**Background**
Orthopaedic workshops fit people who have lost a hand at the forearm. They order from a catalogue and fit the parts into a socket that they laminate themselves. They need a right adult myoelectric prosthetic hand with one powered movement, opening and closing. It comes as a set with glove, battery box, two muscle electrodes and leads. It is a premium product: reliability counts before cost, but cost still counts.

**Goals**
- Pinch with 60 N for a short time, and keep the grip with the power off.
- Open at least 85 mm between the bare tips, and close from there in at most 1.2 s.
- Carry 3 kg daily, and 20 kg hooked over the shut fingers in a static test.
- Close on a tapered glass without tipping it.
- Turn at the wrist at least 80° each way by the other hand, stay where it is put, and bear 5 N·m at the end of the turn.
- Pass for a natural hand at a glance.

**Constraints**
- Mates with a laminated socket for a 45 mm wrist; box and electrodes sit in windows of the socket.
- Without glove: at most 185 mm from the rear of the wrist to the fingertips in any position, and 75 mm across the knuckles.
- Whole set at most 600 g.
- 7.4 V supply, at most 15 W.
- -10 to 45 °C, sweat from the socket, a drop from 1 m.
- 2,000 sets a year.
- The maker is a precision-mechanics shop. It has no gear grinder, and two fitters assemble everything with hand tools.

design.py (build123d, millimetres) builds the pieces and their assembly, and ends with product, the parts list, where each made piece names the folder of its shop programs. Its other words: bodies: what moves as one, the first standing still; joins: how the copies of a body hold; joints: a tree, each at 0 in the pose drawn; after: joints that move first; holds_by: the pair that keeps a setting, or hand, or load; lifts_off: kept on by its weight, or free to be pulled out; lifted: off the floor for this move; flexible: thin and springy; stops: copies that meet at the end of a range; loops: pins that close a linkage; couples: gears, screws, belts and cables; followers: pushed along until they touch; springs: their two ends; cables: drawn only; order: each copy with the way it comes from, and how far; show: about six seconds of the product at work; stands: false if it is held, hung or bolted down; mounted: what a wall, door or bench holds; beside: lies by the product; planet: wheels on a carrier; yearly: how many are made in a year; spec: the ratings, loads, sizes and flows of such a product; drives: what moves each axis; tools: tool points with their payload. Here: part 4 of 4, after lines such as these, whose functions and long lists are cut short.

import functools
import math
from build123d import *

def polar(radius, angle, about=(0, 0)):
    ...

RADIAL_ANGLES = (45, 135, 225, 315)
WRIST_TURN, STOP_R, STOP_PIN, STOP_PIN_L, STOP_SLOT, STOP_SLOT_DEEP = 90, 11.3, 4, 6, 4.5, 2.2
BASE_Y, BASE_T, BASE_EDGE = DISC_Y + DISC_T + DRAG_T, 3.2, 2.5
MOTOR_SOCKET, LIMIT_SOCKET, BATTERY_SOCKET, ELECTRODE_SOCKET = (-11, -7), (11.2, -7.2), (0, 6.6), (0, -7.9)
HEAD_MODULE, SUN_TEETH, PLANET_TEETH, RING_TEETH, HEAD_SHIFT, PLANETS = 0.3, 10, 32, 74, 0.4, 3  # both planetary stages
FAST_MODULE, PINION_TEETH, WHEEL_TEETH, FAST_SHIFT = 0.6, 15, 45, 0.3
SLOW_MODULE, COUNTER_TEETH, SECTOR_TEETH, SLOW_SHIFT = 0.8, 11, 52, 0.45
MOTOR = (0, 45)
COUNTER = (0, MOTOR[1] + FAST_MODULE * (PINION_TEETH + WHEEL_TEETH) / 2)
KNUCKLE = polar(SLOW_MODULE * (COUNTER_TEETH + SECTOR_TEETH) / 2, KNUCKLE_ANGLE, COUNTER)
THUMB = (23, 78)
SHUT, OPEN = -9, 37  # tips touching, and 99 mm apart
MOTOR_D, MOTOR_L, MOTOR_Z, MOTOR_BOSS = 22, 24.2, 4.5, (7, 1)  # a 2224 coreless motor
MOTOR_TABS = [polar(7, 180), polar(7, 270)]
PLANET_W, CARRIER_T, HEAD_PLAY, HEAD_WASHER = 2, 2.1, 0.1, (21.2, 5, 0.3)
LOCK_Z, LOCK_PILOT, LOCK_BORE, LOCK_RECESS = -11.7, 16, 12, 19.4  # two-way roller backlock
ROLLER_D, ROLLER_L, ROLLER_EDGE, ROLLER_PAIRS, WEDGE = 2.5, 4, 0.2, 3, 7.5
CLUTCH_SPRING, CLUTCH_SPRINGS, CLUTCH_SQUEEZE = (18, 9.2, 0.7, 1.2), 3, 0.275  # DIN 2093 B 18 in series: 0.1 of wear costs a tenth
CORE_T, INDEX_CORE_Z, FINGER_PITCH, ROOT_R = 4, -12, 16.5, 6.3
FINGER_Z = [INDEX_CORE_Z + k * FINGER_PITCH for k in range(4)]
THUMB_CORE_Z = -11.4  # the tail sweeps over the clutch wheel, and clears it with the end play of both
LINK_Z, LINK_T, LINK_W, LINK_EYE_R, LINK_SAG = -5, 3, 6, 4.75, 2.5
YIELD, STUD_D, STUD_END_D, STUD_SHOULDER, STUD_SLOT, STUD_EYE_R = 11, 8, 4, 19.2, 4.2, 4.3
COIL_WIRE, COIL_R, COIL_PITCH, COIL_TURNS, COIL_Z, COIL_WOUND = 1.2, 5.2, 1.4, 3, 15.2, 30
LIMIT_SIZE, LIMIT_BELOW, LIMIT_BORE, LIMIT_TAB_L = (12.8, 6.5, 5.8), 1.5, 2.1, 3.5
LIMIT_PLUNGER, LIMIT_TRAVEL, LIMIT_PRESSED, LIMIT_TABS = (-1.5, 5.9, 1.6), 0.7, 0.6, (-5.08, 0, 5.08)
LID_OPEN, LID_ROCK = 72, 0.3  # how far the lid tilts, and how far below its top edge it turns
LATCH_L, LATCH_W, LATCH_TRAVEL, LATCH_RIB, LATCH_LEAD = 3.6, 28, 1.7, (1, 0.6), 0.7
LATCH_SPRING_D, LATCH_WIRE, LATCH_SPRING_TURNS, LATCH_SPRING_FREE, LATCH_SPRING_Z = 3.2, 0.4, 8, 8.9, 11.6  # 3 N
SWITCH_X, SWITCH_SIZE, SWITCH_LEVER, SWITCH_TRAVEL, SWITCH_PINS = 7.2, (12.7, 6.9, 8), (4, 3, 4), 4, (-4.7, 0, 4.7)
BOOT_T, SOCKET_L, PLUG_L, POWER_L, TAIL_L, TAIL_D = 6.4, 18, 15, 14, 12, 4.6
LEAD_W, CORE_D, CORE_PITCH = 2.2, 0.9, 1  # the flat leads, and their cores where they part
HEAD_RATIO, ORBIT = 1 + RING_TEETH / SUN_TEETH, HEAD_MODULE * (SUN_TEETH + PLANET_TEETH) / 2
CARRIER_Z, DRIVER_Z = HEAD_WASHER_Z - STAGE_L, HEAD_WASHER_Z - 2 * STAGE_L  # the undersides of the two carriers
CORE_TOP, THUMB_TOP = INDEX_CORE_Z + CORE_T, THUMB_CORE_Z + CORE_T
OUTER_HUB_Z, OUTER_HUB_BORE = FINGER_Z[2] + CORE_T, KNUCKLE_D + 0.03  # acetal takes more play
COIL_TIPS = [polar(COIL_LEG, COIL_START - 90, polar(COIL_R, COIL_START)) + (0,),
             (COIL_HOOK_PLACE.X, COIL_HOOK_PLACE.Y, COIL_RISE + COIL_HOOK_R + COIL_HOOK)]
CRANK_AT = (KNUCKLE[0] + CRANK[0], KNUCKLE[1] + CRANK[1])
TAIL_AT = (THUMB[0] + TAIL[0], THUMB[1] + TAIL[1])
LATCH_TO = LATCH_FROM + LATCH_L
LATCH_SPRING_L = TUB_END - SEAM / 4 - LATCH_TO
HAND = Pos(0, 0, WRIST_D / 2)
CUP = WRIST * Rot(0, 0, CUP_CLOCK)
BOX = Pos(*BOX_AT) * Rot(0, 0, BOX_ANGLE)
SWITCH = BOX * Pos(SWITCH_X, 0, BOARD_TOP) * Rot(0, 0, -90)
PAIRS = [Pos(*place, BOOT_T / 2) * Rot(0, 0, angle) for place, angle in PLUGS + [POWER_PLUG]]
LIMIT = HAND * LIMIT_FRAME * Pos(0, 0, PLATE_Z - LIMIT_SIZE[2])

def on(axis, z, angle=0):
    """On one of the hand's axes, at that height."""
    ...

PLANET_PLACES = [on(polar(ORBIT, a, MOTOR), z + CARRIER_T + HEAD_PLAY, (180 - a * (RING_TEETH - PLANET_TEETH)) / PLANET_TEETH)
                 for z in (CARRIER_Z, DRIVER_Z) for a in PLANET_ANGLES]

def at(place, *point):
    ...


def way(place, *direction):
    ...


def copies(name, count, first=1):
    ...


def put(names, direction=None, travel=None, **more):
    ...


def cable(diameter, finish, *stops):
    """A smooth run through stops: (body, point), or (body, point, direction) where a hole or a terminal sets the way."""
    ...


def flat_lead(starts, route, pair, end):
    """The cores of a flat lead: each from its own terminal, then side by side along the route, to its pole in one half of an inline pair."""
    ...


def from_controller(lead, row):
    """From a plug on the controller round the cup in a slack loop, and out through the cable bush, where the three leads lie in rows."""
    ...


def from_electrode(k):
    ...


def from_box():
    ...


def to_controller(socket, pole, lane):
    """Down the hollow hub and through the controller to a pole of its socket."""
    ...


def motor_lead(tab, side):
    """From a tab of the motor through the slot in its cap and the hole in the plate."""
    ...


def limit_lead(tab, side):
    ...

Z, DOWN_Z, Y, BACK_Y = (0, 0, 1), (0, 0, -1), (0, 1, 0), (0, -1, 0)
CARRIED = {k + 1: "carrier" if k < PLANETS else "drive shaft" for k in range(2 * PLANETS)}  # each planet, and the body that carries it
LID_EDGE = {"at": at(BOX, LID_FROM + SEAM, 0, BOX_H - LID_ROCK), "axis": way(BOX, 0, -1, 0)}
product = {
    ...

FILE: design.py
    "joints": [
        {"name": "wrist", "type": "hinge", "on": "wrist", "moves": "frame", "at": at(HAND, 0, BASE_Y, 0), "axis": Y,
         "range": [-WRIST_TURN, WRIST_TURN], "holds_by": ["Friction washer-1", "Wrist disc-1"], "lifted": True},
        {"name": "fingers", "type": "hinge", "on": "frame", "moves": "fingers", "at": at(HAND, *KNUCKLE, 0), "axis": Z, "range": [SHUT, OPEN]},
        {"name": "outer fingers", "type": "hinge", "on": "fingers", "moves": "outer fingers", "at": at(HAND, *KNUCKLE, OUTER_HUB_Z), "axis": Z,
         "range": [0, YIELD]},
        {"name": "thumb", "type": "hinge", "on": "frame", "moves": "thumb", "at": at(HAND, *THUMB, THUMB_TOP), "axis": Z},
        {"name": "link", "type": "hinge", "on": "fingers", "moves": "link", "at": at(HAND, *CRANK_AT, LINK_Z + LINK_T / 2), "axis": Z},
        {"name": "countershaft", "type": "hinge", "on": "frame", "moves": "countershaft", "at": at(HAND, *COUNTER, 0), "axis": Z},
        {"name": "drive shaft", "type": "hinge", "on": "frame", "moves": "drive shaft", "at": at(HAND, *MOTOR, LOCK_Z), "axis": Z},
        {"name": "carrier", "type": "hinge", "on": "frame", "moves": "carrier", "at": at(HAND, *MOTOR, CARRIER_Z), "axis": Z},
        {"name": "rotor", "type": "hinge", "on": "frame", "moves": "rotor", "at": at(HAND, *MOTOR, MOTOR_Z), "axis": Z},
        *[{"name": f"planet {k}", "type": "hinge", "on": body, "moves": f"planet {k}", "at": at(PLANET_PLACES[k - 1], 0, 0, PLANET_W / 2), "axis": Z}
          for k, body in CARRIED.items()],
        {"name": "limit", "type": "slide", "on": "frame", "moves": "plunger", "at": at(LIMIT, *LIMIT_PLUNGER[:2], LIMIT_SIZE[2] / 2),
         "axis": way(LIMIT, 0, -1, 0), "range": [0, LIMIT_TRAVEL]},
        {"name": "latch", "type": "slide", "on": "wrist", "moves": "latch", "at": at(BOX, LATCH_TO, 0, LATCH_SPRING_Z), "axis": way(BOX, 1, 0, 0),
         "range": [0, LATCH_TRAVEL]},
        {"name": "lid", "type": "hinge", "on": "wrist", "moves": "lid", **LID_EDGE, "range": [0, LID_OPEN], "after": {"latch": LATCH_TRAVEL},
         "holds_by": "hand", "lifts_off": True},
        {"name": "switch", "type": "slide", "on": "wrist", "moves": "lever", "at": at(SWITCH, 0, 0, SWITCH_SIZE[2]), "axis": way(SWITCH, 1, 0, 0),
         "range": [0, SWITCH_TRAVEL]},
    ],
    "loops": [{"between": ["link", "thumb"], "at": at(HAND, *TAIL_AT, LINK_Z + LINK_T / 2), "axis": Z}],
    "couples": [{"follows": "countershaft", "drive": "fingers", "ratio": -SECTOR_TEETH / COUNTER_TEETH, "between": ["Countershaft-1", "Sector-1"]},
                {"follows": "drive shaft", "drive": "countershaft", "ratio": -WHEEL_TEETH / PINION_TEETH,
                 "between": ["Drive pinion-1", "Clutch wheel-1"]},
                {"follows": "carrier", "drive": "drive shaft", "ratio": HEAD_RATIO, "between": ["Sun pinion-1", "Planet-4"], "planet": True},
                {"follows": "rotor", "drive": "carrier", "ratio": HEAD_RATIO, "between": ["Motor pinion-1", "Planet-1"], "planet": True},
                *[{"follows": f"planet {k}", "drive": body, "ratio": -RING_TEETH / PLANET_TEETH, "between": [f"Planet-{k}", "Ring gear-1"],
                   "planet": True} for k, body in CARRIED.items()]],
    "followers": [{"joint": "limit", "between": ["Limit plunger-1", "Middle finger-1"], "toward": -1}],
    "stops": [*[{"joint": "wrist", "at": end, "between": ["Wrist stop pin-1", "Wrist disc-1"]} for end in (-WRIST_TURN, WRIST_TURN)],
              {"joint": "fingers", "at": OPEN, "between": ["Index finger-1", "Index plate-1"]},
              *[{"joint": "outer fingers", "at": end, "between": ["Ring finger-1", "Finger stud-1"]} for end in (0, YIELD)],
              {"joint": "latch", "at": 0, "between": ["Lid latch-1", "Box tub-1"]},
              {"joint": "latch", "at": LATCH_TRAVEL, "between": ["Lid latch-1", "Box face-1"]}],
    "springs": [{"copy": "Latch spring-1", "from": ["latch", at(BOX, LATCH_TO, 0, LATCH_SPRING_Z)],
                 "to": ["wrist", at(BOX, LATCH_TO + LATCH_SPRING_L, 0, LATCH_SPRING_Z)]},
                {"copy": "Finger spring-1", "from": ["fingers", at(on(KNUCKLE, COIL_Z), *COIL_TIPS[0])],
                 "to": ["outer fingers", at(on(KNUCKLE, COIL_Z), *COIL_TIPS[1])]}],
    # (6.7 mN m x 70.6 x 0.85 - 0.03 N m of drag) x 14.2 x 0.8 = 4.2 N m, and 8.9 with 13.6 mN m at the limit of 2 A. It drives the thumb too:
    # the tips close 139 to 145 mm a radian, so the pinch is 29 N lasting and 60 N at the limit, and it takes a second from open to shut.
    # The brake is the backlock, which holds the grip with the motor off
    "drives": [{"joint": "fingers", "by": ["Motor-1", "Motor shaft-1"], "rated": 4.2, "peak": 8.9, "speed": 45, "brake": True}],
    "tools": [{"on": "Index sleeve-1", "at": at(on(KNUCKLE, INDEX_CORE_Z + CORE_T / 2), 44, 59, 0), "payload_kg": 3}],
    # Rails
    #   VBAT 7.4 V, 2 A peak: battery, sprung contacts, 2.5 A fuse and slide switch in the box, two-core lead with its inline pair,
    #   keyed plug on the controller. The switch cuts everything.
    #   +3V3, 10 mA: regulator on the controller, for the microcontroller and both electrodes.
    # Loads and inputs
    #   Motor: a bridge of four MOSFETs behind a gate driver. One output works both gates of a leg, with a dead time, so no leg can short the
    #   supply; with both inputs low it brakes. A shunt tells the microcontroller the current; a resettable fuse of 0.75 A in the motor's line
    #   ends a lasting stall; yellow and brown leads through the hub to a keyed plug. The microcontroller's program, which is no part of this
    #   design, pulses the bridge to a mean of 6 V, holds the current to 2 A, and brakes the motor at stall.
    #   Limit switch: microcontroller input; two thin leads through the hub to a keyed plug.
    #   Extensor and flexor electrodes: analogue inputs with pull-downs, 0 V at rest; three-core flat leads (+3V3, ground, signal), each with
    #   an inline pair, to one keyed plug. The four plugs have 2, 3, 4 and 6 poles, so that none fits another's socket.
    "cables": [
        *flat_lead(from_electrode(0), [(24, -111), (9, -115, 2.5), (0, -125, 2.5), (-15, -134), (-34, -137), (-49, -130), (-54, -117),
                                       (-50, -100, 2.5), (-35, -84), (-14, -65), (6, -49), (22, -36)],
                   PAIRS[1], -PLUG_L),
        *flat_lead(from_electrode(1), [(25, -129), (1, -125), (-19, -118), (-39, -114), (-49, -104), (-52, -89), (-45, -66), (-36, -36), (-24, -22),
                                       (-7, -15), (6, -10), (22, -4)],
                   PAIRS[0], -PLUG_L),
        *flat_lead(from_box(), [(76, -59), (63, -73), (43, -92), (23, -101, 2.5), (10, -107, 2.5), (5, -113, 4), (11, -119, 4), (19, -113, 3),
                                (23, -98)], PAIRS[2], POWER_L + TAIL_L),
        *flat_lead(from_controller("battery", 1), [(-1, -9, 20), (-4, -16, 14), (-1, -22, 8), (7, -19, 5), (21, -14, 5), (37, -12, 8), (45, -16, 8),
                                                   (42, -23, 4), (32, -29), (24, -35, 2)],
                   PAIRS[2], -POWER_L),
        *flat_lead(from_controller("flexor", -1), [(5, -14, 19), (11, -22, 12), (22, -26, 9), (33, -35, 9), (51, -47, 8), (68, -53, 8), (77, -51, 8),
                                                   (79, -44, 7)], PAIRS[0], SOCKET_L + TAIL_L),
        *flat_lead(from_controller("extensor", 0), [(2, -14, 17), (11, -26, 9), (26, -33, 6), (44, -45, 3), (62, -53, 3), (76, -57, 3), (84, -56, 4),
                                                    (86, -51, 4)], PAIRS[1], SOCKET_L + TAIL_L),
        cable(CORE_D, "#d9b022 plastic", *motor_lead(MOTOR_TABS[0], -1), *to_controller(MOTOR_SOCKET, -0.5, (-1.2, 0.2))),
        cable(CORE_D, "#4a3a18 plastic", *motor_lead(MOTOR_TABS[1], 1), *to_controller(MOTOR_SOCKET, 0.5, (-0.6, 1.3))),
        cable(0.8, "black plastic", *limit_lead(LIMIT_TABS[0], 1), *to_controller(LIMIT_SOCKET, -1, (1, -0.3))),
        cable(0.8, "black plastic", *limit_lead(LIMIT_TABS[2], -1), *to_controller(LIMIT_SOCKET, 1, (0.4, -1.3))),
    ],
    "order": [
        *[{"group": f"plug {k}", "steps": [put(f"Bearing plug-{k}"), put(f"Bearing bush-{k}", side, 4)]} for k, side in ((1, Z), (2, Z), (3, DOWN_Z))],
        {"group": "countershaft", "steps": [
            put("Clutch hub-1"), put("Clutch wheel-1", Z, 12), put("Pressure washer-1", Z, 10),
            *[put(spring, Z, 10) for spring in copies("Clutch spring", CLUTCH_SPRINGS)], put("Clutch nut, thread lock-1", Z, 6),
            put("Countershaft-1", Z, 15)]},
        {"group": "drive", "steps": [
            put("Index plate-1"), put("Knuckle shaft-1", DOWN_Z, 62), put("Thumb shaft-1", DOWN_Z, 22), put(["@plug 1", "@plug 2"], DOWN_Z, 6),
            put(copies("Thrust shim", 2), Z, 10), put("@countershaft", Z, 35),
            {"group": "lock shaft", "steps": [put("Lock shaft-1"), put("Drive pinion-1", DOWN_Z, 8)]}, put("@lock shaft", Z, 35),
            put("Lock ring-1", Z, 28), put(copies("Lock roller", 2 * ROLLER_PAIRS), Z, 8), put(copies("Lock spring", ROLLER_PAIRS), Z, 8),
            {"group": "driver", "steps": [put("Lock driver-1"), put(copies("Planet pin", PLANETS, PLANETS + 1), Z, 4)]}, put("@driver", Z, 9),
            put("Ring gear-1", Z, 20), put(copies("Planet", PLANETS, PLANETS + 1), Z, 8),
            {"group": "carrier", "steps": [put("Planet carrier-1"), put(copies("Planet pin", PLANETS), Z, 4), put("Sun pinion-1", DOWN_Z, 4)]},
            put("@carrier", Z, 8), put(copies("Planet", PLANETS), Z, 4), put("Gearhead washer-1", Z, 4),
            {"group": "motor", "steps": [put(["Motor-1", "Motor shaft-1"]), put("Motor pinion-1", DOWN_Z, 4), put("Motor mount-1", DOWN_Z, 6),
                                         put(copies("Motor screw", 3), DOWN_Z, 6)]},
            put("@motor", Z, 14), put(copies("Gearhead screw", 2), Z, 44)]},
        {"group": "digits", "steps": [
            put("Middle finger-1"), put("Sector-1", DOWN_Z, 5), put("Knuckle hub-1", DOWN_Z, 15),
            {"group": "link", "steps": [put("Link-1"), put(["Crank bush-1", "Link bush-1"], DOWN_Z, 4)]}, put("@link", DOWN_Z, 5),
            put("Cross pin-1", DOWN_Z, 20), put("Finger stud-1", Z, 6),
            {"group": "index", "steps": [put("Index finger-1"), put("Index sleeve-1", along="Index finger-1")]}, put("@index", DOWN_Z, 8),
            put("Cross pin screw, thread lock-1", DOWN_Z, 6),
            put("Middle sleeve-1", along="Middle finger-1"),  # the sleeves are stretched over the tips
            {"group": "thumb", "steps": [put("Thumb-1"), put("Thumb hub-1", Z, 6), put("Link pin-1", Z, 6), put("Thumb sleeve-1", along="Thumb-1")]},
            put("@thumb", DOWN_Z, 12), put("Link clip-1", (*polar(1, -45), 0), 6)]},
        {"group": "motor plate", "steps": [
            put("Motor plate-1"), put("@plug 3", Z, 6), put("Wire sleeve-1", Z, 5),
            {"group": "limit switch", "steps": [put(["Limit switch-1", "Limit plunger-1", "Limit terminals-1"])]}, put("@limit switch", DOWN_Z, 8),
            put(copies("Switch screw", 2), Z, 12), put(copies("Switch nut", 2), DOWN_Z, 4), put("Motor flange-1", Z, 6),
            put(copies("Flange screw", 2), Z, 8)]},
        {"group": "outer fingers", "steps": [
            put("Ring finger-1"), put("Outer hub-1", Z, 15), put(copies("Rivet", 2), DOWN_Z, 24), put(copies("Finger spacer", 2), Z, 20),
            put("Little finger-1", Z, 8), *[put(f"{digit} sleeve-1", along=f"{digit} finger-1") for digit in ("Ring", "Little")]]},
        put("Base-1"), put("Wrist stop pin-1", Y, 8), put("@drive", Y, 20), put(copies("Foot screw", 2), BACK_Y, 12),
        put("@digits", Z, 60), put("Setting shim-1", Z, 5), put("@motor plate", Z, 45),
        put("Thumb screw, thread lock-1", Z, 10), put(copies("Post screw", 2), Z, 14),
        put("Finger spring-1", Z, 30), put("@outer fingers", Z, 32), put("Knuckle screw, thread lock-1", Z, 8), put("Motor cap-1", Z, 15),
        put("Friction washer-1", BACK_Y, 14), put("Wrist disc-1", BACK_Y, 14), put("Thrust washer-1", BACK_Y, 8), put("Wrist spring-1", BACK_Y, 8),
        put("Wrist nut, thread lock-1", BACK_Y, 6),
        put(copies("Board standoff", 2), BACK_Y, 6), put("Controller board-1", BACK_Y, 6), put(copies("Board screw", 2), BACK_Y, 6),
        put("Wrist cup-1", BACK_Y, 26),
        *[put(f"Wrist screw-{k}", way(CUP, *polar(1, a), 0), 8) for k, a in enumerate(RADIAL_ANGLES, 1)],
        {"group": "cover", "steps": [put("Rear cover-1"), put("Cable bush-1", BACK_Y, 6), put("Cover O-ring-1", Y, 5)]}, put("@cover", BACK_Y, 6),
        put(copies("Cover screw", 2), BACK_Y, 7),
        {"group": "box", "steps": [
            put("Box tub-1"),
            {"group": "switch board",
             "steps": [put("Switch board-1"), put(["Power switch-1", "Switch lever-1"], Z, 5), put(["Lamp-1", "Battery contacts-1"], Z, 6)]},
            put("@switch board", Z, 14), put("Battery-1", Z, 16), put("Lid latch-1", Z, 8), put("Latch spring-1", Z, 6),
            {"group": "lid", "steps": [put("Battery lid-1"), put("Lid pad-1", DOWN_Z, 4)]},
            {"group": "face", "steps": [put("Box face-1"), put("@lid", way(BOX, 1, 0, 1), 8, turn={**LID_EDGE, "angle": LID_OPEN})]},
            put("@face", Z, 14, aside={"Lid latch-1": way(BOX, LATCH_TRAVEL, 0, 0)}), put(copies("Box screw", 4), DOWN_Z, 14),
            put("Lead seal-1", in_place="poured")]},
        put("@box", Z, 20),
        *[step for k in (1, 2) for step in (
            {"group": f"electrode {k}", "steps": [put(f"Electrode case-{k}"), put(copies("Contact bar", 3, 3 * k - 2), Z, 5),
                                                  put(f"Amplifier board-{k}", DOWN_Z, 8), put(f"Electrode back-{k}", DOWN_Z, 3),
                                                  put(f"Trimmer stopper-{k}", DOWN_Z, 4)]},
            put(f"@electrode {k}", Z, 15))],
        *[put([f"{kind} socket-{k}", f"{kind} plug-{k}"], Z, 10) for kind, k in (("Lead", 1), ("Lead", 2), ("Power", 1))],
        put("Glove-1", Z, 90),
    ],
    "show": [{"move": {"switch": SWITCH_TRAVEL}, "seconds": 0.4},
             {"move": {"fingers": OPEN}, "seconds": 0.9}, {"move": {"fingers": SHUT}, "seconds": 1.1},
             {"move": {"wrist": -55}, "seconds": 0.9},
             {"move": {"fingers": OPEN}, "seconds": 1.1}, {"move": {"fingers": 0}, "seconds": 0.9},
             {"move": {"wrist": 0}, "seconds": 0.9}],
    # In use the wearer's socket holds the wrist, the box and both electrodes, and the glove is drawn over the hand
    "stands": False, "mounted": ["Wrist cup-1", "Box tub-1", *copies("Electrode back", 2)], "beside": ["Glove-1"],
    # Loads: the grip on index finger and thumb, a 20 kg bag hooked over the four fingers, and a hand's twist against the wrist's stop
    "spec": {"grams": 485, "volts": 7.4, "watts": 15, "use": "held", "celsius": [-10, 45], "drop_mm": 1000,
             "loads": [{"on": "Index finger-1", "newtons": 60, "way": [-0.5, 0.87, 0], "at": at(on(KNUCKLE, INDEX_CORE_Z + CORE_T / 2), 40, 57, 0)},
                       {"on": "Thumb-1", "newtons": 60, "way": [0.87, -0.5, 0], "at": at(on(THUMB, THUMB_CORE_Z + CORE_T / 2), 27, 44, 0)},
                       *[{"on": f"{digit} finger-1", "newtons": 50, "way": Y, "at": at(on(KNUCKLE, z + CORE_T / 2), 22, y, 0)}
                         for digit, z, y in zip(("Index", "Middle", "Ring", "Little"), FINGER_Z, (52, 53, 51, 43))],
                       {"joint": "wrist", "newton_metres": 5}]},
}
